Our handling stations push, lift and stop workpieces, and the load often presses sideways on whatever moves it.
We need a compact guided pneumatic cylinder with a tooling plate, which stays retracted when the air fails.

1. Volume: 5,000 a year.
2. Stroke 50 mm, at up to 500 mm/s. The machine's two-position five-port valve and exhaust throttles control it.
3. Push 200 N at 0.5 MPa, using no more than half of the theoretical thrust.
4. Carry 17 kg, lifted or as a 170 N side load at the plate's face. At full stroke that face may drop 0.2 mm at most. It must also resist 5 N m of turning about the stroke.
5. Stop 17 kg from full speed at both ends, without outside stops.
6. Air: 0.15 to 1.0 MPa, proof 1.5 MPa, filtered but sometimes moist.
7. Without air, the retracted plate must hold against a 550 N outward pull and move no more than 2 mm.
8. It must free itself from 0.15 MPa and be able to hold again at 0.05 MPa, with no extra valve or hose.
9. A fitter must be able to free it by hand, but it must not stay freed.
10. Retracted, it must fit in 170 mm length, 125 mm width and 75 mm height, and weigh at most 3 kg.
11. Mounting on existing frames: M6 screws from above or M8 from below on 48 mm (along) x 42 mm; or M8 at the rear on 98 mm (across) x 34 mm.
12. Tooling: four M8 on 96 mm (across) x 30 mm. Base, rear and tooling faces each need two 4 mm dowel holes, 42 mm apart.
13. R1/8 taper fittings, from above or from one side.
14. Our magnetic switches must fit. They need 3 mT and a slot 6.5 mm wide behind a 5.5 mm mouth.

## Design

**Thrust, guiding and the space across the body**

1. **Bore 32 mm.** Pushing 200 N with half the thrust in reserve needs 400 N at 0.5 MPa. A 32 mm bore gives 804 mm² x 0.5 = 402 N. A 25 mm bore gives 245 N and fails. With a 16 mm rod, the return force is 603 mm² x 0.5 = 302 N.

2. **Two guide rods beside the bore, 78 mm apart.** Stacked above and below the bore at that pitch, they would break the 75 mm height limit. Side by side, the body is 112 mm wide and 48 mm high. The 5 N m of turning becomes 5,000 / 78 = 64 N on each rod.

3. **Guide rods 20 mm, in plain bushes.** At full stroke the plate's face is 88 mm ahead of the front bush's centre, and the bush centres are 54 mm apart.
   - Each rod carries 85 N of side load. It bends 85 x 88² x 142 / (3 x 210,000 x 7,854) = 0.02 mm. The 0.04 mm of running play adds about 0.06 mm at the plate. Left to carry the load alone, rods of 12 mm would bend 0.15 mm and, with the play, exceed the 0.2 mm limit.
   - With the turning load added, the worse rod carries 149 N. Its front bush sees 149 x 142 / 54 = 392 N, or 0.98 MPa on 20 x 20 mm. At 0.5 m/s that is 0.49 MPa·m/s, which suits oil-filled sintered bronze.
   - Ball bushes run more easily, but they need larger seats and take the knocks of stopping work on small contacts.

4. **Rods that stand 17.5 mm out at the rear.** The rear bush ends at x = 80 mm from the body's front face, and the extended rod just reaches that end. Moving the bush forward until the rods end flush would raise the front bushes' side load by about 30%.

**Holding the plate without air**

5. **A mechanical lock.** Check valves could trap air on the rod side. From 0.5 MPa, however, a 550 N pull would compress that air until the plate had moved about 20 mm. A spring-loaded nose dropping into a groove holds it positively.

6. **The lock acts on a tail behind the piston.** On one guide rod, 550 N at 39 mm would twist the slide with 21 N m. On the tail the offset is about 5 mm. The price is body length behind the bore.

7. **Flat nose against flat groove.** The nose enters 1.7 mm and bears on 4.7 mm², so 550 N gives 117 MPa. Both parts are case-hardened 16MnCr5. The groove leaves 1.54 mm behind the nose, and guide play brings the backlash to about 1.6 mm. A 30° taper on the tail lifts the nose on the way home.

8. **Cylinder air opens the lock.** An 8 mm lock piston gives 7.5 N at 0.15 MPa against a 4.9 N spring. At 0.05 MPa it gives 2.5 N against at least 4.2 N. A light-lipped seal protects these small margins. An M2.5 bolt, screwed in and pulled, frees the lock by hand; the spring closes it on release.

**Stopping 17 kg inside the bore**

9. **Urethane bumpers instead of air cushions.** Cushions need extra seals, needles and length. The load and 1.2 kg of slide carry 2.3 J at 500 mm/s, and air at 0.5 MPa adds 0.5 J. At an estimated 3.4 kN/mm, the bumper takes 1.3 of its 1.7 mm and passes on 4.4 kN. At 1 MPa, with the load moving downward, it takes 1.5 mm and passes on 5 kN. The piston's hub meets the body before the tail can strike the nose.

10. **Retaining rings close both ends.** Bolted covers would need screws in the space beside the bore. At the front, 5 kN bears on about 80 mm² of ring groove, or 63 MPa. The rear cover is a plain disc 5.3 mm thick, bending at about 13 MPa under 1 MPa of air.

**Air, switches and the extrusion**

11. **Body in extruded 6063-T6.** At 5,000 a year a die pays. It forms the switch grooves, two T-slots and the cored bores in one section. Steel would weigh 2.9 times as much and break the mass limit. The wall between bore and mounting holes is 1.7 mm, which gives 16 x 1.5 / 1.7 = 14 MPa at proof pressure. The bore's wall under air pressure is thinnest at the head gasket's groove, with 1.25 mm left under the switch grooves' recess: 17.75 x 1.5 / 1.25 = 21 MPa.

12. **Ports on top and side, joined by drillings.** At full speed, air runs through their 3 mm parts at 804 x 0.5 / 7.1 = 57 m/s. The front drilling opens into a 33 mm relief, so the piston seal never crosses its edge. The side ports are plugged; a pressed ball closes the lengthwise drilling.

13. **A magnet ring in the piston.** The estimated field in the switch groove is 3.8 mT. There is no wiring on board; switch leads and hoses belong to the machine.

**Keeping three rods from fighting each other**

14. **Rods float in the plate until tightened.** The guide rods have 0.24 mm of play in their seats. The bushes align them at home, and then the M12 bolts are tightened. The plate is 12 mm mild steel: 40 N m gives about 16.7 kN, or 137 MPa under each guide bolt's head. A hexagon socket in each guide rod's rear end takes the counter-torque.

**Making**

- Body: saw, machine from five sides, deburr, hone the bore, then hard anodise.
- Plate: mill from flat bar, with outline and rod seats in one set-up; nickel plate.
- Guide and piston rods: turn C45 bar, grind, hard chrome, polish.
- Piston, collar and head cover: turn from 6061-T6. Related seats and grooves are cut in one chucking.
- Lock tail and lock piston: turn, mill flats, case harden, grind, then zinc plate and hard chrome respectively.
- Lock holder: turn brass, broach the nose's guide, nickel plate.
- Lock cap: die cast, then cut the boss groove. Bumpers and felt holders: injection mould. Rubber cap: compression mould.
- Felts and label: die cut. Lock spring: coil from stainless wire.
- Bought: bushes, seals, O-rings, retaining rings, magnet and wear rings, the lock's urethane washer, screws, plugs and ball.

**Assembly and service**

1. Press in the rear bushes, then the front ones. Add the oiled felts and their holders, the ball and the plugs.
2. Build the piston with its rings and rear bumper, and clamp it between rod and tail.
3. Slide it in greased from the front. Add the collar and its ring, then the rear cover and its ring.
4. Fit the lock holder, lock piston, washer, spring and cap.
5. Insert the guide rods and fit the plate. At home, tighten the guide bolts and then the centre bolt.
6. Try the lock, test for leaks and apply the label.

To renew the seals, take off the plate, lift out the lock and remove the front ring and collar before drawing the piston forward.

**Check against the brief**

1. 5,000 a year: the processes suit it; not costed.
2. Stroke 50 mm: met. 500 mm/s: to be tested.
3. Push: met, 402 N theoretical for 200 N useful.
4. Load and turning: met by calculation. Lifting 17 kg and the slide takes about 180 N of the 402 N at 0.5 MPa, and needs at least 180 / 804 = 0.22 MPa. The drop is about 0.08 mm with new bushes, or 0.11 mm with their H7 bores at the upper limit, where 0.2 mm is allowed.
5. Stops: to be tested, for bumper stiffness and life. The estimate is 1.5 of 1.7 mm at worst.
6. Air: the wall and cover stresses are low, 21 and 19 MPa at proof pressure where the alloys yield at 160 MPa or more; the 1.5 MPa proof is to be tested. Against moisture the body is anodised, the rods are chromed and the lock spring is stainless, but the bumpers' TPU grade isn't set yet: it must resist hydrolysis.
7. Movement: met at nominal sizes, about 1.6 mm. If the plate was pressed home at 1 MPa, the rear bumper springs back and makes it about 1.8 mm; this thin margin is to be measured. The length tolerances from bumper to lock and the bumper's lasting set could use it up; they must be summed before release, and the groove shortened if they do. For 550 N, the highest estimated pressure is 125 MPa, at the brass guide's lower edge; a proof pull is to be made.
8. Freeing at 0.15 MPa: with nothing pressing on the nose, the lock has 2.6 N to spare. **Missed when a hanging load presses on it, or the piston's own thrust after both sides have been vented**, because friction grips the nose. After every loss of air the controller therefore sets the machine's own valve to retract, and extends only once the supply is back at pressure. Lifting the lock then takes (4.9 + 0.5) / 50 = 0.11 MPa behind the piston, which pushes out with 804 x 0.11 = 88 N, on top of about 180 N of hanging load and slide. At 0.15 MPa the retract side pulls only 603 x 0.15 = 90 N, so before release for hanging loads the buyer must agree to at least 0.5 MPa there, which pulls 302 N, or the lock must change. Still to be worked out is a lock that lifts from 0.15 MPa with about 300 N on its nose, from 180 N of hanging load and slide and 804 x 0.15 = 121 N of the piston's thrust: at a friction coefficient of 0.15, nose and guide alone resist with at least 2 x 0.15 x 300 = 90 N, where the lock piston gives 7.5 N. The model doesn't have such a lock. Whether the lock lifts before the retract side vents is to be tried, also at 0.15 MPa without a hanging load. Closing at 0.05 MPa has 1.7 N to spare. Seal drag, estimated at 0.5 N, is to be measured.
9. Hand release: met once the load is off the nose; it does not latch. A hanging load must stand on a prop before the bolt is pulled, or it can fall 50 mm. The prop is a screw jack from the fitter's tools, turned up about 1 mm within the backlash to take the load off the nose; no station with a hanging load may be released without room for that prop.
10. Size: met at 152 x 112 mm, and 67 mm high with the release bolt lifted. Mass: met by estimate, 2.5 kg.
11. Mounting: hole patterns met, with M6 clearance holes above M8 threads on 48 x 42 mm, and M8 at the rear on 98 x 34 mm. For rear mounting, the frame must also leave room for the guide rods, which stand out 17.5 mm; existing frames are to be checked for this.
12. Tooling and dowels: met, with four M8 on 96 x 30 mm and two 4 mm dowel holes 42 mm apart in each of the three faces.
13. Fittings: met, with 7.6 mm of full thread where ISO 7-1 asks 7.4 mm.
14. Switch slot: met, 6.5 mm wide behind a 5.5 mm mouth. Field: to be tested, with a small margin.

As the plate comes home, the gap behind it closes from 60 to 10 mm and can trap fingers, so the machine's guard must cover it over the whole stroke. A fixed guard on the cylinder itself would have to reach 60 mm ahead of the body and make it 190 mm long, where 170 mm is allowed. The instructions to be packed with each cylinder must call for the machine's guard, the jack under a hanging load and the valve's setting after a loss of air.

design.py (build123d, millimetres) builds the pieces and their assembly, and ends with product, the parts list, where each made piece names the folder of its shop programs. Its other words: bodies: what moves as one, the first standing still; joins: how the copies of a body hold; joints: a tree, each at 0 in the pose drawn; after: joints that move first; flexible: thin and springy; stops: copies that meet at the end of a range; springs: their two ends; order: each copy with the way it comes from, and how far; show: about six seconds of the product at work; stands: false if it is held, hung or bolted down; mounted: what a wall, door or bench holds; yearly: how many are made in a year; spec: the ratings, loads, sizes and flows of such a product; drives: what moves each axis; tools: tool points with their payload. Part 1 of 2:

FILE: design.py
"""Compact guided air cylinder: 32 mm bore, 50 mm stroke, slide bearings, lock at the head end."""

from math import copysign, radians, sqrt, tan

from build123d import *


# x runs from the body's front face to its rear; the plate extends toward -x.
BORE = 32
STROKE = 50
AXIS_Z = 24
GUIDE_PITCH = 78
EDGE = 0.3  # broken edges
LEAD = 0.5  # lead-in chamfers
SEAL_SLOPE = 30  # of the lead-ins that a seal passes
ROOT_R = 0.5  # inside corners of hardened pieces
FIT = 0.04  # slip fits, off the shaft
PRESS, CLOSE_IN = 0.05, 0.02  # press fits, on the bush; its bore closes to H7 on the pressing mandrel
LOOSE = 0.2  # play of moulded and cast pieces
CHROME = 0.02  # hard chrome on the rods, a side
DRILL_POINT, JIG_POINT = 140, 118  # carbide drills, and the long drills of the air ways
TAP_DRILL = {2.5: 2.05, 3: 2.5, 8: 6.8, 12: 10.2}
PITCH = {2.5: 0.45, 3: 0.5, 8: 1.25, 12: 1.75}

# Body: extruded profile
BODY_L, BODY_W, BODY_H = 112.5, 112, 48
PROFILE_R = 0.4
FLANK = 20  # slope of the channel's and the notches' flanks
CHANNEL_Y0, CHANNEL_Y1, CHANNEL_DEPTH = 27.5, 45, 6
WRAP_R, NOTCH_DEPTH, RAIL_H = 17, 3, 11
RECESS_W, LEDGE_W, LEDGE_DEPTH = 34, 31.6, 2
TROUGH_W, TROUGH_DEPTH = 14.2, 5
SWITCH_PITCH, SWITCH_W, SWITCH_MOUTH, SWITCH_DEPTH = 23.6, 6.5, 5.5, 6.8
LIP_H, LIP_SLOPE_H = 0.6, 0.5
T_PITCH, T_NECK, T_HEAD, T_NECK_H, T_HEAD_H = 63, 6.5, 10.5, 3.5, 5.5  # T-slots for M6 bolts
CORE_D, GUIDE_CORE_D = 16, 19  # the bores as extruded

# Body: bores
MOUTH_D, FRONT_SEAT, REAR_SEAT = 34, 4.6, 9.5  # depths
RELIEF_D, RELIEF_END = 33, 14.5  # takes the collar and the front air way, and is wider than the piston seal
BORE_LEAD = 0.45  # cones into the relief and the bore; the first seats the collar
NECK_D = 18  # bore under the lock; its shoulder is the rear stop
RING_RIM, RING_GROOVE_D, RING_GROOVE_W = 2.6, 35.7, 1.6  # groove for a DIN 472 ring of size 34
HEAD_GASKET_X, HEAD_GROOVE_D, HEAD_GROOVE_W = 105.7, 35.5, 1.4
GUIDE_MOUTH_D, GUIDE_MOUTH_DEPTH = 28, 6
BUSH_WAY_D = 23.7  # the rear bush passes freely from the front bush's shoulder to its own seat
BUSH_SEAT_END, GUIDE_WAY_D = 80, 21  # the rear bush's shoulder, and the rod's way behind it

# Body: mounting faces
MOUNT_X, MOUNT_PITCH_X, MOUNT_PITCH_Y = 21, 48, 42
MOUNT_D, MOUNT_CBORE_D, MOUNT_CBORE_DEPTH = 6.6, 11, 7.5  # for ISO 4762 M6
MOUNT_M, MOUNT_THREAD, MOUNT_DRILL = 8, 16, 19  # tapped from below
REAR_PITCH_Y, REAR_PITCH_Z, REAR_THREAD, REAR_DRILL = 98, 34, 20, 22.5
DOWEL_D, DOWEL_DEPTH, DOWEL_PITCH = 4, 6, 42  # for ISO 2338 pins
DOWEL_DRILL, DOWEL_DRILL_DEPTH = 3.8, 7
BASE_DOWEL_X = MOUNT_X + MOUNT_PITCH_X / 2

# Body: air ways
PORT_D, PORT_PITCH, PORT_DRILL = 9.728, 0.907, 8.5  # ISO 7 Rc1/8, tapped parallel as Rp1/8
PORT_SINK_D = 10.8
PORT_THREAD, PORT_DEPTH = 9, 10.4  # a bottoming tap with 1.5 pitches of lead leaves 7.6 of full thread; ISO 7-1 asks 7.4
TOP_PORT_X, TOP_PORT_Y = (12.5, 103.5), -35.5
SIDE_PORT_X, SIDE_PORT_Z = (12.5, 82), 41
WAY_D, WAY_Z, WAY_SLOPE, WAY_L = 3, 39.5, 11, (50, 55)  # slanted drillings from the side ports
WAY_STEP_D, WAY_STEP_L = 3.5, 26  # their first part is wider
LINK_DEPTH = BODY_L - SIDE_PORT_X[1]  # lengthwise drilling through the rear top port
BALL_D, BALL_SEAT_D, BALL_SEAT_DEPTH = 3.5, 3.45, 3  # closes that drilling metal on metal

# Plate and its bolts
PLATE_W, PLATE_H, PLATE_T, PLATE_GAP = 110, 44, 12, 10
TOOL_M, TOOL_PITCH_Y, TOOL_PITCH_Z = 8, 96, 30
PLATE_CBORE_D, PLATE_CBORE_DEPTH, PLATE_EDGE = 23, 7.5, 0.2
ROD_SEAT_DEPTH, ROD_SEAT_D, GUIDE_SEAT_D = 1.5, 15.2, 20.2  # the rods float in these until their bolts are tight
GUIDE_BOLT_M, GUIDE_BOLT_L, GUIDE_BOLT_HOLE = 12, 20, 13
ROD_M, PLATE_BOLT_L, PLATE_BOLT_HOLE = 8, 16, 9
PLATE_X = -PLATE_GAP - PLATE_T
ROD_X = -PLATE_GAP - ROD_SEAT_DEPTH

# Guides
GUIDE_D, GUIDE_OVERHANG, GUIDE_END_CHAMFER = 20, 17.5, 1.5
GUIDE_ROD_D = GUIDE_D - FIT - 2 * CHROME
GUIDE_L = BODY_L + GUIDE_OVERHANG - ROD_X
GUIDE_THREAD, GUIDE_DRILL = 20, 24
GUIDE_CBORE_D, GUIDE_CBORE_DEPTH = 12.5, 2.5  # clears the run-out of the bolt's thread under its head
GUIDE_KEY, GUIDE_KEY_DEPTH, GUIDE_KEY_DRILL, GUIDE_KEY_DRILL_DEPTH, GUIDE_KEY_SINK = 8, 7, 8.2, 10, 0.7  # holds the rod against its bolt
GUIDE_BUSH_D, REAR_BUSH_D, GUIDE_BUSH_L = 25, 23, 20
BUSH_CHAMFER = 0.3
FELT_D, FELT_T, FELT_GRIP = 25.8, 3, 0.2  # soaked in oil; it wipes the rod and feeds the bush
FELT_HOLDER_WALL, FELT_HOLDER_HOLE, FELT_HOLDER_PRESS = 1.2, 20.8, 0.2
FELT_HOLDER_L = FELT_HOLDER_WALL + FELT_T

# Bumpers, one on the collar and one on the piston
BUMPER_D, BUMPER_T = 29, 3.5
BUMPER_HUB_D, BUMPER_HUB_H = 21, 1.8
BUMPER_BEAD_H, UNDERCUT_D, UNDERCUT_W = 0.6, 20.2, 0.8  # a bead in the bumper's bore snaps into an undercut of the hub
BUMPER_NOTCHES, BUMPER_NOTCH_W, BUMPER_NOTCH_DEPTH = 4, 2, 1
BUMPER_TRAVEL = BUMPER_T - BUMPER_HUB_H

# Collar, its boss flush with the body's front face
COLLAR_BOSS_D = 22.5
COLLAR_ROOT_R = 0.5  # at the foot of the boss; the ring's lugs clear it as they go in
COLLAR_FACE, COLLAR_HOLE = 8.5, 16.3  # the face carries the front bumper
COLLAR_GASKET_X, COLLAR_GROOVE_D, COLLAR_GROOVE_W = 6.9, 31.5, 1.4  # its O-ring is smaller than the mouth and passes the ring groove freely
ROD_SEAL_X, ROD_SEAL_D, ROD_SEAL_H, ROD_GROOVE_W = 0.8, 20, 2.2, 2.6
ROD_BUSH_D, ROD_BUSH_L, ROD_BUSH_SEAT = 18, 6, 6.1
RING_BACK = RING_RIM + RING_GROOVE_W
COLLAR_END = COLLAR_FACE + BUMPER_HUB_H

# Piston, with a groove each for magnet, seal and wear ring
PISTON_D, PISTON_HOLE, FRONT_LAND, LAND = 31.4, 8.2, 1.8, 0.9
MAGNET_D, MAGNET_HOLE, MAGNET_W, MAGNET_GROOVE_W = 31.2, 25, 3.5, 3.7  # 3.8 mT in the middle of a switch groove, where a switch needs 3
SEAL_GROOVE_D, SEAL_W, SEAL_GROOVE_W = 24, 3, 3.2
SEAL_GRIPS, SEAL_WAIST = (0.15, 0.3), 1.8  # inside and outside, a tenth of its height together; the waist keeps it soft
WEAR_GROOVE_D, WEAR_W, WEAR_GROOVE_W, SPLIT_W = 29, 2.5, 2.6, 1.5
WEAR_D = BORE - LOOSE
SEAL_GROOVE_AT = FRONT_LAND + MAGNET_GROOVE_W + LAND
WEAR_GROOVE_AT = SEAL_GROOVE_AT + SEAL_GROOVE_W + LAND
PISTON_GROOVES = {"magnet": (MAGNET_HOLE, FRONT_LAND, MAGNET_GROOVE_W), "seal": (SEAL_GROOVE_D, SEAL_GROOVE_AT, SEAL_GROOVE_W),
                  "wear ring": (WEAR_GROOVE_D, WEAR_GROOVE_AT, WEAR_GROOVE_W)}
PISTON_L = WEAR_GROOVE_AT + WEAR_GROOVE_W + LAND
PISTON_X = COLLAR_FACE + BUMPER_T + STROKE
BORE_END = PISTON_X + PISTON_L + BUMPER_T

# Piston rod
ROD_D = 16
PISTON_ROD_D = ROD_D - FIT - 2 * CHROME
ROD_NOSE_D, ROD_NOSE_L, ROD_TAPER_L, ROD_FLATS, ROD_FLATS_L = 15, 6.5, 1.5, 13, 6
ROD_SPIGOT_D, ROD_SPIGOT_L, ROD_THREAD, ROD_DRILL = 13, 8.5, 16, 19
ROD_L = PISTON_X - ROD_X
PISTON_GLAND_H = 1.2  # room for the O-ring between rod and piston

# Lock holder
LOCK_X, LOCK_LIFT, BACKLASH = BODY_L - 22, 2, 1.5  # with the nose's play the backlash is 2 at most
HOLDER_D, HOLDER_FLATS, HOLDER_Z, HOLDER_T = 27.5, 17, 40.5, 5.5
POCKET_GAP, POCKET_R = 0.5, 3
SPIGOT_D, SPIGOT_L, GLAND_D, GLAND_H = 12, 9.5, 14.6, 0.8
LOCK_BORE, LOCK_BORE_DEPTH = 8, 8.5
NOSE_D, NOSE_FLATS, NOSE_GUIDE_R = 6, 4.5, 0.5  # a broached guide keeps the nose's flat toward the groove's flank
PILOT_D, PILOT_DEPTH = 12, 1.7  # takes the lock bumper and the cap's pilot
FEED_D, FEED_X, FEED_DEPTH = 1.2, 3.8, 7  # leads head-side air under the lock piston
LOCK_M, LOCK_PITCH_X, LOCK_PITCH_Y = 3, 9, 17.5
LOCK_SCREW_L, LOCK_SCREW_HOLE, CAP_SCREW_HOLE = 6, 3.4, 3.7
HOLDER_CBORE_D, HOLDER_CBORE_DEPTH = 5.9, 4
HOLDER_THREAD, HOLDER_DRILL = 5.3, 6.1  # in the body
CAP_SCREWS = [(s * LOCK_PITCH_X / 2, -s * LOCK_PITCH_Y / 2) for s in (-1, 1)]
HOLDER_SCREWS = [(x, -y) for x, y in CAP_SCREWS]
CAP_Z = HOLDER_Z + HOLDER_T

# Lock tail
TAIL_D, TAIL_NECK_D, TAIL_TIP_D, TAIL_LAND, TAIL_TAPER = 12, 7.5, 7.5, 2, 30
ENGAGEMENT, CATCH_EDGE = 1.7, 0.2  # of the lock's nose in the groove, both edges broken; lifted, it clears the tail by 0.3
OVERRUN = BUMPER_TRAVEL + 0.5  # room ahead of the nose, so that the piston's hub meets the body before the tail meets the lock
TAIL_STUD_L, TAIL_RELIEF_D, TAIL_RELIEF_W = 19, 6.2, 3
TAIL_FLATS, TAIL_FLATS_FROM, TAIL_FLATS_TO = 10, 2, 7
TAIL_X = PISTON_X + PISTON_L + BUMPER_HUB_H
TAIL_GROOVE_FROM = LOCK_X - NOSE_FLATS / 2 - OVERRUN - TAIL_X
TAIL_GROOVE_TO = LOCK_X + NOSE_FLATS / 2 + BACKLASH - TAIL_X
TAIL_L = TAIL_GROOVE_TO + TAIL_LAND + (TAIL_D - TAIL_TIP_D) / 2 / tan(radians(TAIL_TAPER))
RAMP_TOP = BACKLASH + NOSE_FLATS + TAIL_LAND  # strokes at which the nose is at the top and at the foot of its climb
RAMP_FOOT = RAMP_TOP + ENGAGEMENT / tan(radians(TAIL_TAPER))

# Head cover
COVER_X = BODY_L - REAR_SEAT
COVER_L = REAR_SEAT - RING_BACK

# Lock piston and spring
NOSE_Z = AXIS_Z + TAIL_D / 2 - ENGAGEMENT
STEM_L = CAP_Z - LOCK_BORE_DEPTH - NOSE_Z
STEM_PLAY, LOCK_CHROME = 0.08, 0.01
STEM_D, STEM_FLATS = (size - STEM_PLAY - 2 * LOCK_CHROME for size in (NOSE_D, NOSE_FLATS))
FOOT_D, FOOT_H, FOOT_LEAD = 6.8, 1, 0.4  # the seal goes on over the foot, stretched by two fifths
LOCK_HEAD_D, LOCK_HEAD_H, HUB_D, HUB_H = 7.8, 1.5, 4.2, 2.5
LOCK_GROOVE_D, LOCK_GROOVE_W, LOCK_SEAL_H = 5, 2.3, 2
LOCK_HEAD_AT = STEM_L + FOOT_H + LOCK_GROOVE_W
LOCK_HEAD_TOP = LOCK_HEAD_AT + LOCK_HEAD_H
RELEASE_THREAD, RELEASE_DRILL = 7.5, 8.5
SPRING_D, SPRING_WIRE, SPRING_COILS, SPRING_FREE = 5.5, 0.5, 13, 24.3  # 4.2 N engaged, 4.9 N lifted

# Lip seals: thickness of a lip, and its grips inside and outside
ROD_LIPS, LOCK_LIPS = (0.5, 0.2, 0.25), (0.5, 0.1, 0.12)  # the lock's lip grips lightly, so that the spring can close it
LIP_FLARE_H, LIP_TAPER, HEEL_GAP = 0.5, 0.05, 0.1

# Lock cap, rubber cap and release bolt
CAP_L, CAP_W, CAP_H, CAP_R, CAP_SEAT_H, CAP_NOTCH_R = 15, 23.5, 6, 0.8, 2.7, 3.3
DRAFT_OUT, DRAFT_IN, CAST_R = 2, 4, 0.5
CAP_BOSS_D, CAP_BOSS_H, CAP_HOLE = 9, 3.3, 3.6
CAP_NECK_D, CAP_NECK_H = 8, 1.5  # groove for the rubber cap's lip
SPRING_ROOM_D, SPRING_ROOM_H = 7, 8
CAP_PILOT_D, CAP_PILOT_H = 11.7, 0.7
CAP_CORE_D, CAP_CORE_H, CAP_CORE_AT = 4.5, 3.5, (3.3, 7.8)  # cored from below
BLEED_W, BLEED_H = 1.5, 0.5  # vents the spring room
LOCK_BUMPER_HOLE = 6  # trapped under the cap's pilot
LOCK_BUMPER_T = PILOT_DEPTH - CAP_PILOT_H
SPRING_L = CAP_Z + SPRING_ROOM_H - NOSE_Z - LOCK_HEAD_TOP
BOOT_D, BOOT_H, BOOT_BEAD_D, BOOT_BEAD_H = 10.8, 4.5, 12, 2
BOOT_DIMPLE_D, BOOT_DIMPLE_H, BOOT_HOLE = 5.2, 0.4, 3
RELEASE_M, RELEASE_L, RELEASE_Z = 2.5, 25, 63.3  # turned in and pulled by hand to free the lock

# Label, plugs and retaining rings
LABEL_L, LABEL_W, LABEL_T, LABEL_R, LABEL_AT = 17.5, 27, 0.1, 1, (52, -37)
PLUG_L, PLUG_SINK = 7, 0.3
RING_T, LUG_PLAY = 1.5, 0.1

UP = (Align.CENTER, Align.CENTER, Align.MIN)
DOWN = (Align.CENTER, Align.CENTER, Align.MAX)
GUIDES_Y = (GUIDE_PITCH / 2, -GUIDE_PITCH / 2)


def point_length(d, angle=DRILL_POINT):
    """Length of a drill's cone."""
    return d / 2 / tan(radians(angle / 2))


def lead_length(size):
    """Length of a seal's lead-in that opens by size a side."""
    return size / tan(radians(SEAL_SLOPE))


def stepped_hole(steps, sink=0.0, point=False, for_seal=False, angle=DRILL_POINT):
    """A hole down from z = 0 through steps of (diameter, depth), with a countersink or a seal's lead-in, and a drill's point."""
    outline, top = [(0, 0), (steps[0][0] / 2 + sink, 0)], lead_length(sink) if for_seal else sink
    for d, depth in steps:
        outline += [(d / 2, -top)] * bool(top) + [(d / 2, -depth)]
        top = depth
    outline.append((0, -top - point * point_length(steps[-1][0], angle)))
    with BuildPart(mode=Mode.PRIVATE) as hole:
        with BuildSketch(Plane.XZ):
            Polygon(*outline, align=None)
        revolve(axis=Axis.Z)
    return hole.part


def tapped_hole(m, thread, drill):
    return stepped_hole([(m, thread), (TAP_DRILL[m], drill)], EDGE, point=True)


def dowel_hole():
    return stepped_hole([(DOWEL_D, DOWEL_DEPTH), (DOWEL_DRILL, DOWEL_DRILL_DEPTH)], EDGE, point=True)


def port_hole():
    return stepped_hole([(PORT_D, PORT_THREAD), (PORT_DRILL, PORT_DEPTH)], (PORT_SINK_D - PORT_D) / 2)


def hex_socket(key, depth):
    """A hexagon down from z = 0, countersunk out to its corners."""
    with BuildPart(mode=Mode.PRIVATE) as socket:
        with BuildSketch():
            RegularPolygon(key / 2, 6, major_radius=False)
        extrude(amount=-depth)
        Cone(key / 2 - 0.1 * key, key / 2 + 0.1 * key, 0.2 * key * tan(radians(30)), align=DOWN)
    return socket.part


def rims(part, *circles):
    """The circular edges about the z axis at each (diameter, z)."""
    return [e for e in part.edges().filter_by(GeomType.CIRCLE) for d, z in circles
            if abs(2 * e.radius - d) < 1e-3 and (e.arc_center - Vector(0, 0, z)).length < 1e-3]


def ring_groove(root_d, outer_d, z, width):
    """The room of a groove from z upward."""
    with BuildPart(mode=Mode.PRIVATE) as room:
        with BuildSketch(Plane.XY.offset(z)):
            Circle(outer_d / 2)
            Circle(root_d / 2, mode=Mode.SUBTRACT)
        extrude(amount=width)
    return room.part


def drafted(d, height, draft):
    """A pin of diameter d on z = 0 that narrows upward by its draft."""
    with BuildPart(mode=Mode.PRIVATE) as pin:
        Cone(d / 2, d / 2 - height * tan(radians(draft)), height, align=UP)
    return pin.part


def way_line(x):
    """Mouth and direction of the slanted air way from the side port at x."""
    rise = (BODY_W / 2 + TOP_PORT_Y) * tan(radians(WAY_SLOPE))
    return Vector(x, -BODY_W / 2, WAY_Z + rise), Vector(0, 1, 0).rotate(Axis.X, -WAY_SLOPE)


def body_profile():
    """The extruded section, centred on the bore."""
    side, top, slope = BODY_W / 2, BODY_H / 2, tan(radians(FLANK))
    floor_y, rail_z = side - NOTCH_DEPTH, top - RAIL_H
    groove, lip = SWITCH_PITCH / 2, top - LEDGE_DEPTH - LIP_H
    with BuildSketch(mode=Mode.PRIVATE) as switch_grooves:
        Polygon((0, top), (0, top - TROUGH_DEPTH), (TROUGH_W / 2, top - TROUGH_DEPTH), (TROUGH_W / 2, top - LEDGE_DEPTH),
                (groove - SWITCH_MOUTH / 2, top - LEDGE_DEPTH), (groove - SWITCH_MOUTH / 2, lip),
                (groove - SWITCH_W / 2, lip - LIP_SLOPE_H), (groove - SWITCH_W / 2, top - SWITCH_DEPTH),
                (groove + SWITCH_W / 2, top - SWITCH_DEPTH), (groove + SWITCH_W / 2, lip - LIP_SLOPE_H),
                (groove + SWITCH_MOUTH / 2, lip), (groove + SWITCH_MOUTH / 2, top - LEDGE_DEPTH),
                (LEDGE_W / 2, top - LEDGE_DEPTH), (RECESS_W / 2, top), align=None)
        mirror(about=Plane.YZ)
        mirror(about=Plane.XZ)
    with BuildSketch(mode=Mode.PRIVATE) as notch:
        Polygon((floor_y, 0), (side, 0), (side, rail_z), (floor_y, rail_z - NOTCH_DEPTH * slope), align=None)
        with Locations((GUIDE_PITCH / 2, 0)):
            Circle(WRAP_R, mode=Mode.SUBTRACT)
    with BuildSketch(mode=Mode.PRIVATE) as profile:
        Rectangle(BODY_W, BODY_H)
        add(switch_grooves.sketch, mode=Mode.SUBTRACT)
        add([notch.sketch, notch.sketch.mirror(Plane.XZ), notch.sketch.rotate(Axis.Z, 180)], mode=Mode.SUBTRACT)
        Polygon((CHANNEL_Y0, top), (CHANNEL_Y0 + CHANNEL_DEPTH * slope, top - CHANNEL_DEPTH),
                (CHANNEL_Y1 - CHANNEL_DEPTH * slope, top - CHANNEL_DEPTH), (CHANNEL_Y1, top), align=None, mode=Mode.SUBTRACT)
        with Locations((T_PITCH / 2, -top), (-T_PITCH / 2, -top)):
            Rectangle(T_NECK, T_NECK_H, align=(Align.CENTER, Align.MIN), mode=Mode.SUBTRACT)
            with Locations((0, T_NECK_H)):
                Rectangle(T_HEAD, T_HEAD_H, align=(Align.CENTER, Align.MIN), mode=Mode.SUBTRACT)
        on_lip = lambda v: abs(v.X) < RECESS_W / 2 and lip - LIP_SLOPE_H - 0.01 < abs(v.Y) < top - 0.01
        fillet([v for v in profile.vertices() if abs(v.Y) > 0.01 and not on_lip(v)], PROFILE_R)
        Circle(CORE_D / 2, mode=Mode.SUBTRACT)
        with GridLocations(GUIDE_PITCH, 0, 2, 1):
            Circle(GUIDE_CORE_D / 2, mode=Mode.SUBTRACT)
    return profile.sketch


def holder_outline(gap=0.0):
    """A disc with two flats: the lock holder, or with a gap its pocket."""
    with BuildSketch(mode=Mode.PRIVATE) as outline:
        Circle(HOLDER_D / 2 + gap)
        Rectangle(HOLDER_FLATS + 2 * gap, 2 * HOLDER_D, mode=Mode.INTERSECT)
        if gap:
            fillet([v for v in outline.vertices() if abs(v.Y) > 1], POCKET_R)
    return outline.sketch


def make_body():
    front = Plane((0, 0, AXIS_Z), x_dir=(0, -1, 0), z_dir=(-1, 0, 0))
    rear = Plane((BODY_L, 0, AXIS_Z), x_dir=(0, 1, 0), z_dir=(1, 0, 0))
    top = Plane.XY.offset(BODY_H)
    base = Plane((0, 0, 0), x_dir=(1, 0, 0), z_dir=(0, 0, -1))
    side = Plane.XZ.offset(BODY_W / 2)
    pocket_floor = Plane((LOCK_X, 0, HOLDER_Z))
    section, pocket = body_profile(), holder_outline(POCKET_GAP)
    with BuildPart() as body:
        with BuildSketch(rear):
            add(section)
        extrude(amount=-BODY_L)

        # Cylinder bore, with a seat and a ring groove for each closure
        with Locations(front):
            add(stepped_hole([(MOUTH_D, FRONT_SEAT)], LEAD, for_seal=True), mode=Mode.SUBTRACT)
        for d, start, end in ((RELIEF_D, FRONT_SEAT, RELIEF_END), (BORE, RELIEF_END, BORE_END)):
            with Locations(front.offset(-start)):
                add(stepped_hole([(d, end - start)], BORE_LEAD, for_seal=True), mode=Mode.SUBTRACT)
        with Locations(rear):
            add(stepped_hole([(MOUTH_D, REAR_SEAT), (NECK_D, BODY_L - BORE_END)], EDGE), mode=Mode.SUBTRACT)
        with Locations(front.offset(-RING_RIM), rear.offset(-RING_RIM)):
            Cylinder(RING_GROOVE_D / 2, RING_GROOVE_W, align=DOWN, mode=Mode.SUBTRACT)
        with Locations(rear.offset(HEAD_GASKET_X - BODY_L)):
            Cylinder(HEAD_GROOVE_D / 2, HEAD_GROOVE_W, mode=Mode.SUBTRACT)

        # Guide bores, stepped down from the front so that each bush has a shoulder
        rear_seat = BUSH_SEAT_END - GUIDE_BUSH_L
        with Locations(front), GridLocations(GUIDE_PITCH, 0, 2, 1):
            add(stepped_hole([(GUIDE_MOUTH_D, GUIDE_MOUTH_DEPTH)], EDGE), mode=Mode.SUBTRACT)
            with Locations((0, 0, -GUIDE_MOUTH_DEPTH)):
                add(stepped_hole([(GUIDE_BUSH_D, GUIDE_BUSH_L), (BUSH_WAY_D, rear_seat - GUIDE_MOUTH_DEPTH)], LEAD), mode=Mode.SUBTRACT)
            with Locations((0, 0, -rear_seat)):
                add(stepped_hole([(REAR_BUSH_D, GUIDE_BUSH_L)], EDGE, for_seal=True), mode=Mode.SUBTRACT)
        with Locations(rear), GridLocations(GUIDE_PITCH, 0, 2, 1):
            add(stepped_hole([(GUIDE_WAY_D, BODY_L - BUSH_SEAT_END)], EDGE), mode=Mode.SUBTRACT)

        # Mounting and locating holes
        with Locations(top), Locations((BASE_DOWEL_X, 0)), GridLocations(MOUNT_PITCH_X, MOUNT_PITCH_Y, 2, 2):
            Cylinder(MOUNT_CBORE_D / 2, MOUNT_CBORE_DEPTH, align=DOWN, mode=Mode.SUBTRACT)
            with Locations((0, 0, -MOUNT_CBORE_DEPTH)):
                add(stepped_hole([(MOUNT_D, BODY_H)], LEAD), mode=Mode.SUBTRACT)
        with Locations(base), Locations((BASE_DOWEL_X, 0)):
            with GridLocations(MOUNT_PITCH_X, MOUNT_PITCH_Y, 2, 2):
                add(tapped_hole(MOUNT_M, MOUNT_THREAD, MOUNT_DRILL), mode=Mode.SUBTRACT)
            with GridLocations(0, DOWEL_PITCH, 1, 2):
                add(dowel_hole(), mode=Mode.SUBTRACT)
        with Locations(rear):
            with GridLocations(REAR_PITCH_Y, REAR_PITCH_Z, 2, 2):
                add(tapped_hole(MOUNT_M, REAR_THREAD, REAR_DRILL), mode=Mode.SUBTRACT)
            with GridLocations(DOWEL_PITCH, 0, 2, 1):
                add(dowel_hole(), mode=Mode.SUBTRACT)

        # Seat of the lock
        with BuildSketch(pocket_floor):
            add(pocket)
        extrude(amount=BODY_H - HOLDER_Z, mode=Mode.SUBTRACT)
        with Locations(pocket_floor):
            Cylinder(GLAND_D / 2, GLAND_H, align=DOWN, mode=Mode.SUBTRACT)
            Cylinder(SPIGOT_D / 2, HOLDER_Z - AXIS_Z, align=DOWN, mode=Mode.SUBTRACT)
            with Locations(*HOLDER_SCREWS):
                add(stepped_hole([(LOCK_M, HOLDER_THREAD), (TAP_DRILL[LOCK_M], HOLDER_DRILL)], point=True), mode=Mode.SUBTRACT)

        # Ports and air ways
        with Locations(top), Locations(*[(x, TOP_PORT_Y) for x in TOP_PORT_X]):
            add(port_hole(), mode=Mode.SUBTRACT)
        with Locations(side), Locations(*[(x, SIDE_PORT_Z) for x in SIDE_PORT_X]):
            add(port_hole(), mode=Mode.SUBTRACT)
        for x, length in zip(SIDE_PORT_X, WAY_L):
            mouth, way = way_line(x)
            with Locations(Plane(mouth, z_dir=-way)):
                for step in ((WAY_STEP_D, WAY_STEP_L), (WAY_D, length)):
                    add(stepped_hole([step], point=True, angle=JIG_POINT), mode=Mode.SUBTRACT)
        with Locations(rear), Locations((TOP_PORT_Y, WAY_Z - AXIS_Z)):
            add(stepped_hole([(BALL_SEAT_D, BALL_SEAT_DEPTH), (WAY_D, LINK_DEPTH)], EDGE, point=True), mode=Mode.SUBTRACT)
    return body.part


def make_plate():
    front = Plane((0, 0, 0), x_dir=(1, 0, 0), z_dir=(0, 0, -1))
    back = Plane.XY.offset(PLATE_T)
    with BuildPart() as plate:
        Box(PLATE_W, PLATE_H, PLATE_T, align=UP)
        chamfer(plate.edges().filter_by(Axis.Z, reverse=True), PLATE_EDGE)
        with Locations(front):
            add(stepped_hole([(PLATE_CBORE_D, PLATE_CBORE_DEPTH), (PLATE_BOLT_HOLE, PLATE_T)], PLATE_EDGE), mode=Mode.SUBTRACT)
            with GridLocations(GUIDE_PITCH, 0, 2, 1):
                add(stepped_hole([(PLATE_CBORE_D, PLATE_CBORE_DEPTH), (GUIDE_BOLT_HOLE, PLATE_T)], PLATE_EDGE), mode=Mode.SUBTRACT)
            with GridLocations(DOWEL_PITCH, 0, 2, 1):
                add(dowel_hole(), mode=Mode.SUBTRACT)
        with Locations(front, back), GridLocations(TOOL_PITCH_Y, TOOL_PITCH_Z, 2, 2):
            add(stepped_hole([(TOOL_M, PLATE_T)], EDGE), mode=Mode.SUBTRACT)
        with Locations(back):
            add(stepped_hole([(ROD_SEAT_D, ROD_SEAT_DEPTH)], EDGE), mode=Mode.SUBTRACT)
            with GridLocations(GUIDE_PITCH, 0, 2, 1):
                add(stepped_hole([(GUIDE_SEAT_D, ROD_SEAT_DEPTH)], EDGE), mode=Mode.SUBTRACT)
    return plate.part


def make_guide_rod():
    with BuildPart() as rod:
        Cylinder(GUIDE_ROD_D / 2, GUIDE_L, align=UP)
        chamfer(rims(rod, (GUIDE_ROD_D, 0)), EDGE)
        chamfer(rims(rod, (GUIDE_ROD_D, GUIDE_L)), GUIDE_END_CHAMFER)
        with Locations(Rot(180, 0, 0)):
            add(stepped_hole([(GUIDE_CBORE_D, GUIDE_CBORE_DEPTH)], EDGE, point=True), mode=Mode.SUBTRACT)
            add(tapped_hole(GUIDE_BOLT_M, GUIDE_THREAD, GUIDE_DRILL), mode=Mode.SUBTRACT)
        with Locations((0, 0, GUIDE_L)):
            add(stepped_hole([(GUIDE_KEY_DRILL, GUIDE_KEY_DRILL_DEPTH)], GUIDE_KEY_SINK, point=True), mode=Mode.SUBTRACT)
        with BuildSketch(Plane.XY.offset(GUIDE_L)):
            RegularPolygon(GUIDE_KEY / 2, 6, major_radius=False)
        extrude(amount=-GUIDE_KEY_DEPTH, mode=Mode.SUBTRACT)
    return rod.part


def plain_bush(bore, outer, length):
    with BuildPart() as bush:
        Cylinder((outer + PRESS) / 2, length, align=UP)
        Hole((bore + CLOSE_IN) / 2)
        chamfer(bush.edges().filter_by(GeomType.CIRCLE), BUSH_CHAMFER)
    return bush.part


def make_guide_bush():
    return plain_bush(GUIDE_D, GUIDE_BUSH_D, GUIDE_BUSH_L)


def make_rear_bush():
    return plain_bush(GUIDE_D, REAR_BUSH_D, GUIDE_BUSH_L)


def make_rod_bush():
    return plain_bush(ROD_D, ROD_BUSH_D, ROD_BUSH_L)


def washer(bore, outer, thickness):
    with BuildPart() as ring:
        Cylinder(outer / 2, thickness, align=UP)
        Hole(bore / 2)
    return ring.part


def make_felt():
    return washer(GUIDE_D - 2 * FELT_GRIP, FELT_D, FELT_T)


def make_felt_holder():
    outer = GUIDE_MOUTH_D + FELT_HOLDER_PRESS
    with BuildPart() as holder:
        Cylinder(outer / 2, FELT_HOLDER_L, align=UP)
        chamfer(rims(holder, (outer, FELT_HOLDER_L)), EDGE)
        with Locations((0, 0, FELT_HOLDER_L)):
            CounterBoreHole(FELT_HOLDER_HOLE / 2, FELT_D / 2, FELT_T)
    return holder.part


def make_piston_rod():
    spigot_d, end = ROD_SPIGOT_D - FIT, ROD_L + ROD_SPIGOT_L
    with BuildPart() as rod:
        with BuildSketch(Plane.XZ):
            Polygon((0, 0), (ROD_NOSE_D / 2, 0), (ROD_NOSE_D / 2, ROD_NOSE_L), (PISTON_ROD_D / 2, ROD_NOSE_L + ROD_TAPER_L),
                    (PISTON_ROD_D / 2, ROD_L), (spigot_d / 2, ROD_L), (spigot_d / 2, end), (0, end), align=None)
        revolve(axis=Axis.Z)
        chamfer(rims(rod, (ROD_NOSE_D, 0), (spigot_d, end)), EDGE)
        with Locations(Rot(180, 0, 0), (0, 0, end)):
            add(tapped_hole(ROD_M, ROD_THREAD, ROD_DRILL), mode=Mode.SUBTRACT)
        with GridLocations(ROD_FLATS + ROD_D, 0, 2, 1):  # spanner flats
            Box(ROD_D, ROD_D, ROD_FLATS_L, align=UP, mode=Mode.SUBTRACT)
    return rod.part


def make_piston():
    length = PISTON_L + BUMPER_HUB_H
    with BuildPart() as piston:
        Cylinder(PISTON_D / 2, PISTON_L, align=UP)
        Cylinder(BUMPER_HUB_D / 2, length, align=UP)
        chamfer(rims(piston, (PISTON_D, 0), (PISTON_D, PISTON_L), (BUMPER_HUB_D, length)), EDGE)
        with Locations(Rot(180, 0, 0)):
            add(stepped_hole([(ROD_SPIGOT_D, ROD_SPIGOT_L + PISTON_GLAND_H), (PISTON_HOLE, length)], EDGE), mode=Mode.SUBTRACT)
        for root_d, at, width in (*PISTON_GROOVES.values(), (UNDERCUT_D, PISTON_L, UNDERCUT_W)):
            add(ring_groove(root_d, BORE, at, width), mode=Mode.SUBTRACT)
    return piston.part


def make_piston_seal():
    inner, outer = SEAL_GROOVE_D / 2 - SEAL_GRIPS[0], BORE / 2 + SEAL_GRIPS[1]
    with BuildPart() as seal:
        with BuildSketch(Plane.XZ):
            with Locations(((inner + outer) / 2, 0)):
                SlotOverall(outer - inner, SEAL_W)
                with GridLocations(0, SEAL_W, 1, 2):
                    Circle((SEAL_W - SEAL_WAIST) / 2, mode=Mode.SUBTRACT)
        revolve(axis=Axis.Z)
    return seal.part


def split_ring(bore, outer, width):
    """A ring that is sprung open over the piston."""
    with BuildPart() as ring:
        Cylinder(outer / 2, width)
        Hole(bore / 2)
        with Locations((-outer / 2, 0)):
            Box(outer / 2, SPLIT_W, width, mode=Mode.SUBTRACT)
    return ring.part


def make_wear_ring():
    return split_ring(WEAR_GROOVE_D, WEAR_D, WEAR_W)


def make_magnet_ring():
    return split_ring(MAGNET_HOLE, MAGNET_D, MAGNET_W)


def make_bumper():
    with BuildPart() as bumper:
        Cylinder(BUMPER_D / 2, BUMPER_T, align=UP)
        with Locations((0, 0, BUMPER_T)):
            CounterBoreHole((UNDERCUT_D + LOOSE) / 2, (BUMPER_HUB_D + LOOSE) / 2, BUMPER_T - BUMPER_BEAD_H)
        with Locations((0, 0, BUMPER_T)), PolarLocations(BUMPER_D / 2, BUMPER_NOTCHES):  # let the air in at the stroke's end
            Box(BUMPER_D / 2, BUMPER_NOTCH_W, BUMPER_NOTCH_DEPTH, align=DOWN, mode=Mode.SUBTRACT)
    return bumper.part


def make_lock_tail():
    with BuildPart() as tail:
        with BuildSketch(Plane.XZ):
            Polygon((0, -TAIL_STUD_L), (ROD_M / 2, -TAIL_STUD_L), (ROD_M / 2, 0), (TAIL_D / 2, 0),
                    (TAIL_D / 2, TAIL_GROOVE_TO + TAIL_LAND), (TAIL_TIP_D / 2, TAIL_L), (0, TAIL_L), align=None)
        revolve(axis=Axis.Z)
        chamfer(rims(tail, (ROD_M, -TAIL_STUD_L)), 2 * LEAD)
        add(ring_groove(TAIL_RELIEF_D, TAIL_D, -TAIL_RELIEF_W, TAIL_RELIEF_W), mode=Mode.SUBTRACT)
        fillet(rims(tail, (TAIL_RELIEF_D, -TAIL_RELIEF_W), (TAIL_RELIEF_D, 0)), ROOT_R)
        add(ring_groove(TAIL_NECK_D, NECK_D, TAIL_GROOVE_FROM, TAIL_GROOVE_TO - TAIL_GROOVE_FROM), mode=Mode.SUBTRACT)
        fillet(rims(tail, (TAIL_NECK_D, TAIL_GROOVE_FROM), (TAIL_NECK_D, TAIL_GROOVE_TO)), ROOT_R)
        chamfer(rims(tail, (TAIL_D, TAIL_GROOVE_TO)), CATCH_EDGE)
        with Locations((0, 0, TAIL_FLATS_FROM)), GridLocations(TAIL_FLATS + TAIL_D, 0, 2, 1):  # spanner flats
            Box(TAIL_D, TAIL_D, TAIL_FLATS_TO - TAIL_FLATS_FROM, align=UP, mode=Mode.SUBTRACT)
    return tail.part


def collar_cone(d):
    """The x at which the collar's seating cone has that diameter."""
    return FRONT_SEAT + lead_length(BORE_LEAD - (d - RELIEF_D) / 2)


def make_collar():
    flange_d, pilot_d = MOUTH_D - FIT, RELIEF_D - FIT
    with BuildPart() as collar:
        with BuildSketch(Plane.XZ):
            Polygon((COLLAR_HOLE / 2, 0), (COLLAR_BOSS_D / 2, 0), (COLLAR_BOSS_D / 2, RING_BACK), (flange_d / 2, RING_BACK),
                    (flange_d / 2, collar_cone(flange_d)), (pilot_d / 2, collar_cone(pilot_d)), (pilot_d / 2, COLLAR_FACE),
                    (BUMPER_HUB_D / 2, COLLAR_FACE), (BUMPER_HUB_D / 2, COLLAR_END), (ROD_BUSH_D / 2, COLLAR_END),
                    (ROD_BUSH_D / 2, COLLAR_END - ROD_BUSH_SEAT), (COLLAR_HOLE / 2, COLLAR_END - ROD_BUSH_SEAT), align=None)
        revolve(axis=Axis.Z)
        chamfer(rims(collar, (COLLAR_BOSS_D, 0)), LEAD)
        fillet(rims(collar, (COLLAR_BOSS_D, RING_BACK)), COLLAR_ROOT_R)
        chamfer(rims(collar, (pilot_d, COLLAR_FACE), (BUMPER_HUB_D, COLLAR_END), (ROD_BUSH_D, COLLAR_END)), EDGE)
        add(ring_groove(COLLAR_GROOVE_D, MOUTH_D, COLLAR_GASKET_X - COLLAR_GROOVE_W / 2, COLLAR_GROOVE_W), mode=Mode.SUBTRACT)
        add(ring_groove(UNDERCUT_D, MOUTH_D, COLLAR_FACE, UNDERCUT_W), mode=Mode.SUBTRACT)
        with Locations((0, 0, ROD_SEAL_X)):
            Cylinder(ROD_SEAL_D / 2, ROD_GROOVE_W, align=UP, mode=Mode.SUBTRACT)
    return collar.part


def lip_seal(inner_d, outer_d, height, lip, inner_grip, outer_grip):
    """A U-cup as sold, its heel on z = 0 and its lips toward the pressure; they flare, so that only their edges touch."""
    def flank(r, way, grip):
        heel, knee, edge = r - way * HEEL_GAP, height - LIP_FLARE_H, r + way * grip
        return [(heel, 0), (heel, knee), (edge, height), (edge - way * lip, height), (heel - way * lip, knee), (heel - way * (lip + LIP_TAPER), height / 3)]

    with BuildPart() as seal:
        with BuildSketch(Plane.XZ):
            Polygon(*flank(outer_d / 2, 1, outer_grip), *flank(inner_d / 2, -1, inner_grip)[::-1], align=None)
        revolve(axis=Axis.Z)
    return seal.part


def make_rod_seal():
    return lip_seal(ROD_D, ROD_SEAL_D, ROD_SEAL_H, *ROD_LIPS)


def make_lock_seal():
    return lip_seal(LOCK_GROOVE_D, LOCK_BORE, LOCK_SEAL_H, *LOCK_LIPS)


def make_head_cover():
    r = (MOUTH_D - FIT) / 2
    with BuildPart() as cover:
        with BuildSketch(Plane.XZ):
            Polygon((0, 0), (r - LEAD, 0), (r, lead_length(LEAD)), (r, COVER_L), (0, COVER_L), align=None)
        revolve(axis=Axis.Z)
    return cover.part


def make_lock_holder():
    spigot_d, outline = SPIGOT_D - FIT, holder_outline()
    with BuildPart() as holder:
        with BuildSketch():
            add(outline)
        extrude(amount=HOLDER_T)
        chamfer(holder.edges().group_by(Axis.Z)[-1], EDGE)
        Cylinder(spigot_d / 2, SPIGOT_L, align=DOWN)
        chamfer(rims(holder, (spigot_d, -SPIGOT_L)), LEAD)
        with Locations((0, 0, HOLDER_T)):
            Hole(PILOT_D / 2, PILOT_DEPTH)
            with Locations((0, 0, -PILOT_DEPTH)):
                add(stepped_hole([(LOCK_BORE, LOCK_BORE_DEPTH - PILOT_DEPTH)], LEAD, for_seal=True), mode=Mode.SUBTRACT)
            with Locations(*HOLDER_SCREWS):
                CounterBoreHole(LOCK_SCREW_HOLE / 2, HOLDER_CBORE_D / 2, HOLDER_CBORE_DEPTH)
            with Locations(*CAP_SCREWS):
                Hole(LOCK_M / 2)
        with BuildSketch():  # the nose's guide
            RectangleRounded(NOSE_FLATS, NOSE_D, NOSE_GUIDE_R)
        extrude(amount=-SPIGOT_L, mode=Mode.SUBTRACT)
        with Locations(Location((FEED_X, 0, -SPIGOT_L), (180, 0, 0))):
            add(stepped_hole([(FEED_D, FEED_DEPTH)], point=True), mode=Mode.SUBTRACT)
    return holder.part


def make_lock_piston():
    top = LOCK_HEAD_TOP + HUB_H
    with BuildPart() as piston:
        with BuildSketch():  # stem, with a flat toward each flank of the groove
            Circle(STEM_D / 2)
            Rectangle(STEM_FLATS, NOSE_D, mode=Mode.INTERSECT)
        extrude(amount=STEM_L)
        chamfer(piston.edges().group_by(Axis.Z)[0], CATCH_EDGE)
        with BuildSketch(Plane.XZ):
            Polygon((0, STEM_L), (FOOT_D / 2, STEM_L), (FOOT_D / 2, STEM_L + FOOT_H), (LOCK_GROOVE_D / 2, STEM_L + FOOT_H),
                    (LOCK_GROOVE_D / 2, LOCK_HEAD_AT), (LOCK_HEAD_D / 2, LOCK_HEAD_AT), (LOCK_HEAD_D / 2, LOCK_HEAD_TOP),
                    (HUB_D / 2, LOCK_HEAD_TOP), (HUB_D / 2, top), (0, top), align=None)
        revolve(axis=Axis.Z)
        chamfer(rims(piston, (FOOT_D, STEM_L)), FOOT_LEAD)
        chamfer(rims(piston, (HUB_D, top)), EDGE)
        fillet(rims(piston, (LOCK_GROOVE_D, STEM_L + FOOT_H), (LOCK_GROOVE_D, LOCK_HEAD_AT)), EDGE)
        with Locations((0, 0, top)):
            add(tapped_hole(RELEASE_M, RELEASE_THREAD, RELEASE_DRILL), mode=Mode.SUBTRACT)
    return piston.part


def make_lock_spring():
    with BuildPart() as spring:
        Cylinder(SPRING_D / 2, SPRING_L, align=UP)
        Hole(SPRING_D / 2 - SPRING_WIRE)
    return spring.part


def make_lock_bumper():
    return washer(LOCK_BUMPER_HOLE, PILOT_D, LOCK_BUMPER_T)


def lock_cap_casting():
    with BuildPart() as steps:  # two corners are stepped down for the screws
        with BuildSketch(Plane.XY.offset(CAP_SEAT_H)):
            with Locations(*[(x + copysign(CAP_NOTCH_R, x), y + copysign(CAP_NOTCH_R, y)) for x, y in CAP_SCREWS]):
                RectangleRounded(4 * CAP_NOTCH_R, 4 * CAP_NOTCH_R, CAP_NOTCH_R)
        extrude(amount=CAP_H, taper=-DRAFT_OUT)
        fillet(steps.edges().group_by(Axis.Z)[0], CAST_R)
    with BuildPart() as cap:
        with BuildSketch():
            RectangleRounded(CAP_L, CAP_W, CAP_R)
        extrude(amount=CAP_H, taper=DRAFT_OUT)
        fillet(cap.edges().group_by(Axis.Z)[-1], EDGE)
        add(steps.part, mode=Mode.SUBTRACT)
        with Locations((0, 0, CAP_H)):
            add(drafted(CAP_BOSS_D, CAP_BOSS_H, DRAFT_OUT))
        fillet(rims(cap, (CAP_BOSS_D, CAP_H)), CAST_R)
        with BuildSketch():  # pilot
            Circle(CAP_PILOT_D / 2)
            Circle(SPRING_ROOM_D / 2, mode=Mode.SUBTRACT)
        extrude(amount=-CAP_PILOT_H)
        add(drafted(SPRING_ROOM_D, SPRING_ROOM_H, DRAFT_IN), mode=Mode.SUBTRACT)
        with Locations((0, 0, SPRING_ROOM_H)):
            add(drafted(CAP_HOLE, CAP_BOSS_H, DRAFT_IN), mode=Mode.SUBTRACT)
        with Locations(CAP_CORE_AT, (-CAP_CORE_AT[0], -CAP_CORE_AT[1])):
            add(drafted(CAP_CORE_D, CAP_CORE_H, DRAFT_IN), mode=Mode.SUBTRACT)
        fillet(cap.edges().filter_by_position(Axis.Z, CAP_CORE_H - 0.01, CAP_CORE_H + 0.01), CAST_R)
        with Locations(*CAP_SCREWS):
            add(drafted(CAP_SCREW_HOLE, CAP_SEAT_H, DRAFT_IN), mode=Mode.SUBTRACT)
        with Locations((0, 0, BLEED_H)):  # bleed notch toward the rear
            Box(CAP_L, BLEED_W, BLEED_H + CAP_PILOT_H, align=(Align.MIN, Align.CENTER, Align.MAX), mode=Mode.SUBTRACT)
    return cap.part


def make_lock_cap():
    casting = lock_cap_casting()
    with BuildPart() as cap:
        add(casting)
        add(ring_groove(CAP_NECK_D, BOOT_D, CAP_H, CAP_NECK_H), mode=Mode.SUBTRACT)
    return cap.part


def make_rubber_cap():
    with BuildPart() as boot:
        Cylinder(BOOT_D / 2, BOOT_H, align=UP)
        Cylinder(BOOT_BEAD_D / 2, BOOT_BEAD_H, align=UP)
        fillet(rims(boot, (BOOT_D, BOOT_H), (BOOT_BEAD_D, BOOT_BEAD_H)), LEAD)
        add(drafted(CAP_BOSS_D, CAP_BOSS_H, DRAFT_OUT), mode=Mode.SUBTRACT)
        with BuildSketch():  # the lip that holds it on
            Circle(BOOT_D / 2)
            Circle(CAP_NECK_D / 2, mode=Mode.SUBTRACT)
        extrude(amount=CAP_NECK_H - LOOSE)
        chamfer(rims(boot, (CAP_NECK_D, 0)), LEAD)
        with Locations((0, 0, BOOT_H)):
            Cone(BOOT_DIMPLE_D / 2 - BOOT_DIMPLE_H, BOOT_DIMPLE_D / 2, BOOT_DIMPLE_H, align=DOWN, mode=Mode.SUBTRACT)
            Hole(BOOT_HOLE / 2)
    return boot.part


def make_label():
    with BuildPart() as label:
        with BuildSketch():
            RectangleRounded(LABEL_L, LABEL_W, LABEL_R)
        extrude(amount=LABEL_T)
    return label.part

def shank(m, length):
    """A plain thread down from z = 0, with a chamfered tip."""
    with BuildPart(mode=Mode.PRIVATE) as thread:
        Cylinder(m / 2, length, align=DOWN)
        chamfer(rims(thread, (m, -length)), 0.12 * m)
    return thread.part


def socket_screw(m, length, head_d, head_h, key, key_depth):
    with BuildPart() as screw:
        Cylinder(head_d / 2, head_h, align=UP)
        fillet(rims(screw, (head_d, head_h)), EDGE)
        add(shank(m, length))
        with Locations((0, 0, head_h)):
            add(hex_socket(key, key_depth), mode=Mode.SUBTRACT)
    return screw.part


def make_guide_bolt():
    return socket_screw(GUIDE_BOLT_M, GUIDE_BOLT_L, head_d=18, head_h=7, key=8, key_depth=5)  # DIN 7984


def make_lock_screw():
    return socket_screw(LOCK_M, LOCK_SCREW_L, head_d=5.5, head_h=3, key=2.5, key_depth=1.65)  # ISO 4762


def make_plate_bolt(across_flats=13, head_h=5.3):  # ISO 4017
    with BuildPart() as bolt:
        with BuildSketch():
            RegularPolygon(across_flats / 2, 6, major_radius=False)
        extrude(amount=head_h)
        add(shank(ROD_M, PLATE_BOLT_L))
    return bolt.part


def make_release_bolt(head_d=4, head_h=1.7, cross=2.3, slot=0.6):
    with BuildPart() as bolt:
        Cylinder(head_d / 2, head_h, align=UP)
        fillet(rims(bolt, (head_d, head_h)), 0.6 * head_h)
        add(shank(RELEASE_M, RELEASE_L))
        with BuildSketch(Plane.XY.offset(head_h)):
            Rectangle(cross, slot)
            Rectangle(slot, cross)
        extrude(amount=-0.7 * head_h, mode=Mode.SUBTRACT)
    return bolt.part


def make_port_plug(key=5, key_depth=4):  # R1/8
    with BuildPart() as plug:
        Cylinder(PORT_D / 2, PLUG_L, align=DOWN)
        chamfer(plug.edges().filter_by(GeomType.CIRCLE), LEAD)
        add(hex_socket(key, key_depth), mode=Mode.SUBTRACT)
    return plug.part


def make_retaining_ring(back=3.3, tips=1.9, lug_d=5.2, eye_d=2.5, opening=25):  # DIN 472, opening downward
    outer = RING_GROOVE_D / 2
    with BuildPart() as ring:
        with BuildSketch():
            Circle(outer)
            with Locations((0, (tips - back) / 2)):
                Circle(outer - (back + tips) / 2, mode=Mode.SUBTRACT)
            Polygon((0, 0), (-MOUTH_D * tan(radians(opening)), -MOUTH_D), (MOUTH_D * tan(radians(opening)), -MOUTH_D), align=None, mode=Mode.SUBTRACT)
            with PolarLocations(outer - lug_d / 2 - LUG_PLAY, 2, 270 - opening, 2 * opening, endpoint=True):
                Circle(lug_d / 2)
                Circle(eye_d / 2, mode=Mode.SUBTRACT)
        extrude(amount=RING_T)
    return ring.part


def o_ring(bore, cord):
    with BuildPart() as ring:
        Torus((bore + cord) / 2, cord / 2)
    return ring.part


def make_collar_gasket():
    return o_ring(31, 1)


def make_head_gasket():
    return o_ring(33.5, 1)


def make_piston_gasket():
    return o_ring(9.5, 1.5)


def make_holder_gasket():
    return o_ring(12, 1)


def make_ball():
    with BuildPart() as ball:
        Sphere(BALL_D / 2)
    return ball.part


def rearward(x, y=0):
    """On a rod's axis at x, with the piece's z toward the rear and its y upward."""
    return Location((x, y, AXIS_Z), (90, 90, 0))


def forward(x, y=0):
    """On a rod's axis at x, with the piece's z toward the plate."""
    return Location((x, y, AXIS_Z), (90, -90, 0))


def on_lock(z, x=0, y=0):
    return Location((LOCK_X + x, y, z))


BALL_X = BODY_L - BALL_SEAT_DEPTH + sqrt(BALL_D**2 - WAY_D**2) / 2
BOLT_X = PLATE_X + PLATE_CBORE_DEPTH
SPRING_Z = NOSE_Z + LOCK_HEAD_TOP

if __name__ == "__main__":
    guide_rod, guide_bolt, guide_bush = make_guide_rod(), make_guide_bolt(), make_guide_bush()
    bumper, retaining_ring, port_plug = make_bumper(), make_retaining_ring(), make_port_plug()
    rear_bush, felt, felt_holder, lock_screw = make_rear_bush(), make_felt(), make_felt_holder(), make_lock_screw()
    assembly = Compound(children=[
        Location() * make_body(),  # Body-1
        *[rearward(BUSH_SEAT_END - GUIDE_BUSH_L, y) * rear_bush for y in GUIDES_Y],  # Rear bush
        *[rearward(GUIDE_MOUTH_DEPTH, y) * guide_bush for y in GUIDES_Y],  # Guide bush
        *[rearward(GUIDE_MOUTH_DEPTH - FELT_T, y) * felt for y in GUIDES_Y],  # Felt
        *[rearward(GUIDE_MOUTH_DEPTH - FELT_HOLDER_L, y) * felt_holder for y in GUIDES_Y],  # Felt holder
        *[Location((x, PLUG_SINK - BODY_W / 2, SIDE_PORT_Z), (90, 0, 0)) * port_plug for x in SIDE_PORT_X],  # Port plug
        Location((BALL_X, TOP_PORT_Y, WAY_Z)) * make_ball(),  # Ball-1
        Location((*LABEL_AT, BODY_H)) * make_label(),  # Label-1
        rearward(0) * make_collar(),  # Collar-1
        rearward(COLLAR_END - ROD_BUSH_SEAT) * make_rod_bush(),  # Rod bush-1
        rearward(ROD_SEAL_X) * make_rod_seal(),  # Rod seal-1
        rearward(COLLAR_GASKET_X) * make_collar_gasket(),  # Collar gasket-1
        rearward(COVER_X) * make_head_cover(),  # Head cover-1
        rearward(HEAD_GASKET_X) * make_head_gasket(),  # Head gasket-1
        forward(RING_BACK) * retaining_ring,  # Retaining ring-1
        rearward(BODY_L - RING_BACK) * retaining_ring,  # Retaining ring-2
        rearward(PLATE_X) * make_plate(),  # Plate-1
        *[rearward(ROD_X, y) * guide_rod for y in GUIDES_Y],  # Guide rod
        *[forward(BOLT_X, y) * guide_bolt for y in GUIDES_Y],  # Guide bolt
        forward(BOLT_X) * make_plate_bolt(),  # Plate bolt-1
        rearward(ROD_X) * make_piston_rod(),  # Piston rod-1
        rearward(PISTON_X) * make_piston(),  # Piston-1
        rearward(ROD_X + ROD_L + ROD_SPIGOT_L + PISTON_GLAND_H / 2) * make_piston_gasket(),  # Piston gasket-1
        rearward(PISTON_X + SEAL_GROOVE_AT + SEAL_GROOVE_W / 2) * make_piston_seal(),  # Piston seal-1
        rearward(PISTON_X + FRONT_LAND + MAGNET_GROOVE_W / 2) * make_magnet_ring(),  # Magnet ring-1
        rearward(PISTON_X + WEAR_GROOVE_AT + WEAR_GROOVE_W / 2) * make_wear_ring(),  # Wear ring-1
        rearward(COLLAR_FACE) * bumper,  # Bumper-1
        rearward(PISTON_X + PISTON_L) * bumper,  # Bumper-2
        rearward(TAIL_X) * make_lock_tail(),  # Lock tail-1
        on_lock(HOLDER_Z - GLAND_H / 2) * make_holder_gasket(),  # Holder gasket-1
        on_lock(HOLDER_Z) * make_lock_holder(),  # Lock holder-1
        *[on_lock(CAP_Z - HOLDER_CBORE_DEPTH, x, y) * lock_screw for x, y in HOLDER_SCREWS],  # Lock screw
        on_lock(NOSE_Z) * make_lock_piston(),  # Lock piston-1
        on_lock(NOSE_Z + LOCK_HEAD_AT) * Rot(180, 0, 0) * make_lock_seal(),  # Lock seal-1
        on_lock(CAP_Z - PILOT_DEPTH) * make_lock_bumper(),  # Lock bumper-1
        on_lock(SPRING_Z) * make_lock_spring(),  # Lock spring-1
        on_lock(CAP_Z) * make_lock_cap(),  # Lock cap-1
        *[on_lock(CAP_Z + CAP_SEAT_H, x, y) * lock_screw for x, y in CAP_SCREWS],  # Lock screw
        on_lock(CAP_Z + CAP_H) * make_rubber_cap(),  # Rubber cap-1
        on_lock(RELEASE_Z) * make_release_bolt(),  # Release bolt-1
    ])


def thread(male, d, z0, z1, pitch=None):
    return {"male": male, "d": d, "pitch": pitch or PITCH[d], "from": [0, 0, z0], "to": [0, 0, z1]}


def put(way, travel, *copies):
    return {"put": list(copies), "from": way, "travel": travel}


FRONT, REAR, ABOVE, BELOW, PORT_SIDE = [-1, 0, 0], [1, 0, 0], [0, 0, 1], [0, 0, -1], [0, -1, 0]

product = {
    "name": "Compact guided air cylinder with end lock, 32 x 50",
    "yearly": 5000,
    "pieces": {
        "Body": {"folder": "body", "material": "aluminium 6063-T6", "finish": "anodised aluminium"},
        "Plate": {"folder": "plate", "material": "mild steel S235", "finish": "nickel"},
        "Guide rod": {"folder": "guide_rod", "material": "steel C45", "finish": "chrome"},
        "Felt": {"folder": "felt", "material": "felt", "finish": "grey felt"},
        "Felt holder": {"folder": "felt_holder", "material": "acetal (POM)", "finish": "black plastic"},
        "Piston rod": {"folder": "piston_rod", "material": "steel C45", "finish": "chrome",
                       "threads": [thread(False, ROD_M, 0, ROD_THREAD), thread(False, ROD_M, ROD_L + ROD_SPIGOT_L, ROD_L + ROD_SPIGOT_L - ROD_THREAD)]},
        "Piston": {"folder": "piston", "material": "aluminium 6061-T6", "finish": "aluminium"},
        "Bumper": {"folder": "bumper", "material": "TPU", "finish": "#c8b070 plastic"},  # 95 Shore A
        "Lock tail": {"folder": "lock_tail", "material": "case-hardening steel 16MnCr5", "finish": "zinc steel",
                      "threads": [thread(True, ROD_M, -TAIL_RELIEF_W, -TAIL_STUD_L)]},
        "Collar": {"folder": "collar", "material": "aluminium 6061-T6", "finish": "anodised aluminium"},
        "Head cover": {"folder": "head_cover", "material": "aluminium 6061-T6", "finish": "anodised aluminium"},
        "Lock holder": {"folder": "lock_holder", "material": "brass C360", "finish": "nickel"},
        "Lock piston": {"folder": "lock_piston", "material": "case-hardening steel 16MnCr5", "finish": "chrome"},
        "Lock spring": {"folder": "lock_spring", "material": "stainless steel 304", "finish": "stainless steel"},
        "Lock cap": {"folder": "lock_cap", "material": "aluminium A380", "finish": "black paint"},
        "Rubber cap": {"folder": "rubber_cap", "material": "rubber NBR", "finish": "black rubber"},
        "Label": {"folder": "label", "material": "PET", "finish": "white plastic"},
        "Guide bolt": {"bought": "DIN 7984 M12x20 low head socket screw", "material": "steel", "finish": "nickel", "grams": 29,
                       "threads": [thread(True, GUIDE_BOLT_M, 0, -GUIDE_BOLT_L)]},
        "Plate bolt": {"bought": "ISO4017 M8x16", "finish": "nickel"},
        "Lock screw": {"bought": "ISO4762 M3x6", "finish": "blackened steel"},  # 0.8 N m; bought with a locking patch
        "Release bolt": {"bought": "M2.5x25 small pan head screw, cross recess", "material": "steel", "finish": "blackened steel", "grams": 1.1,
                         "threads": [thread(True, RELEASE_M, 0, -RELEASE_L)]},
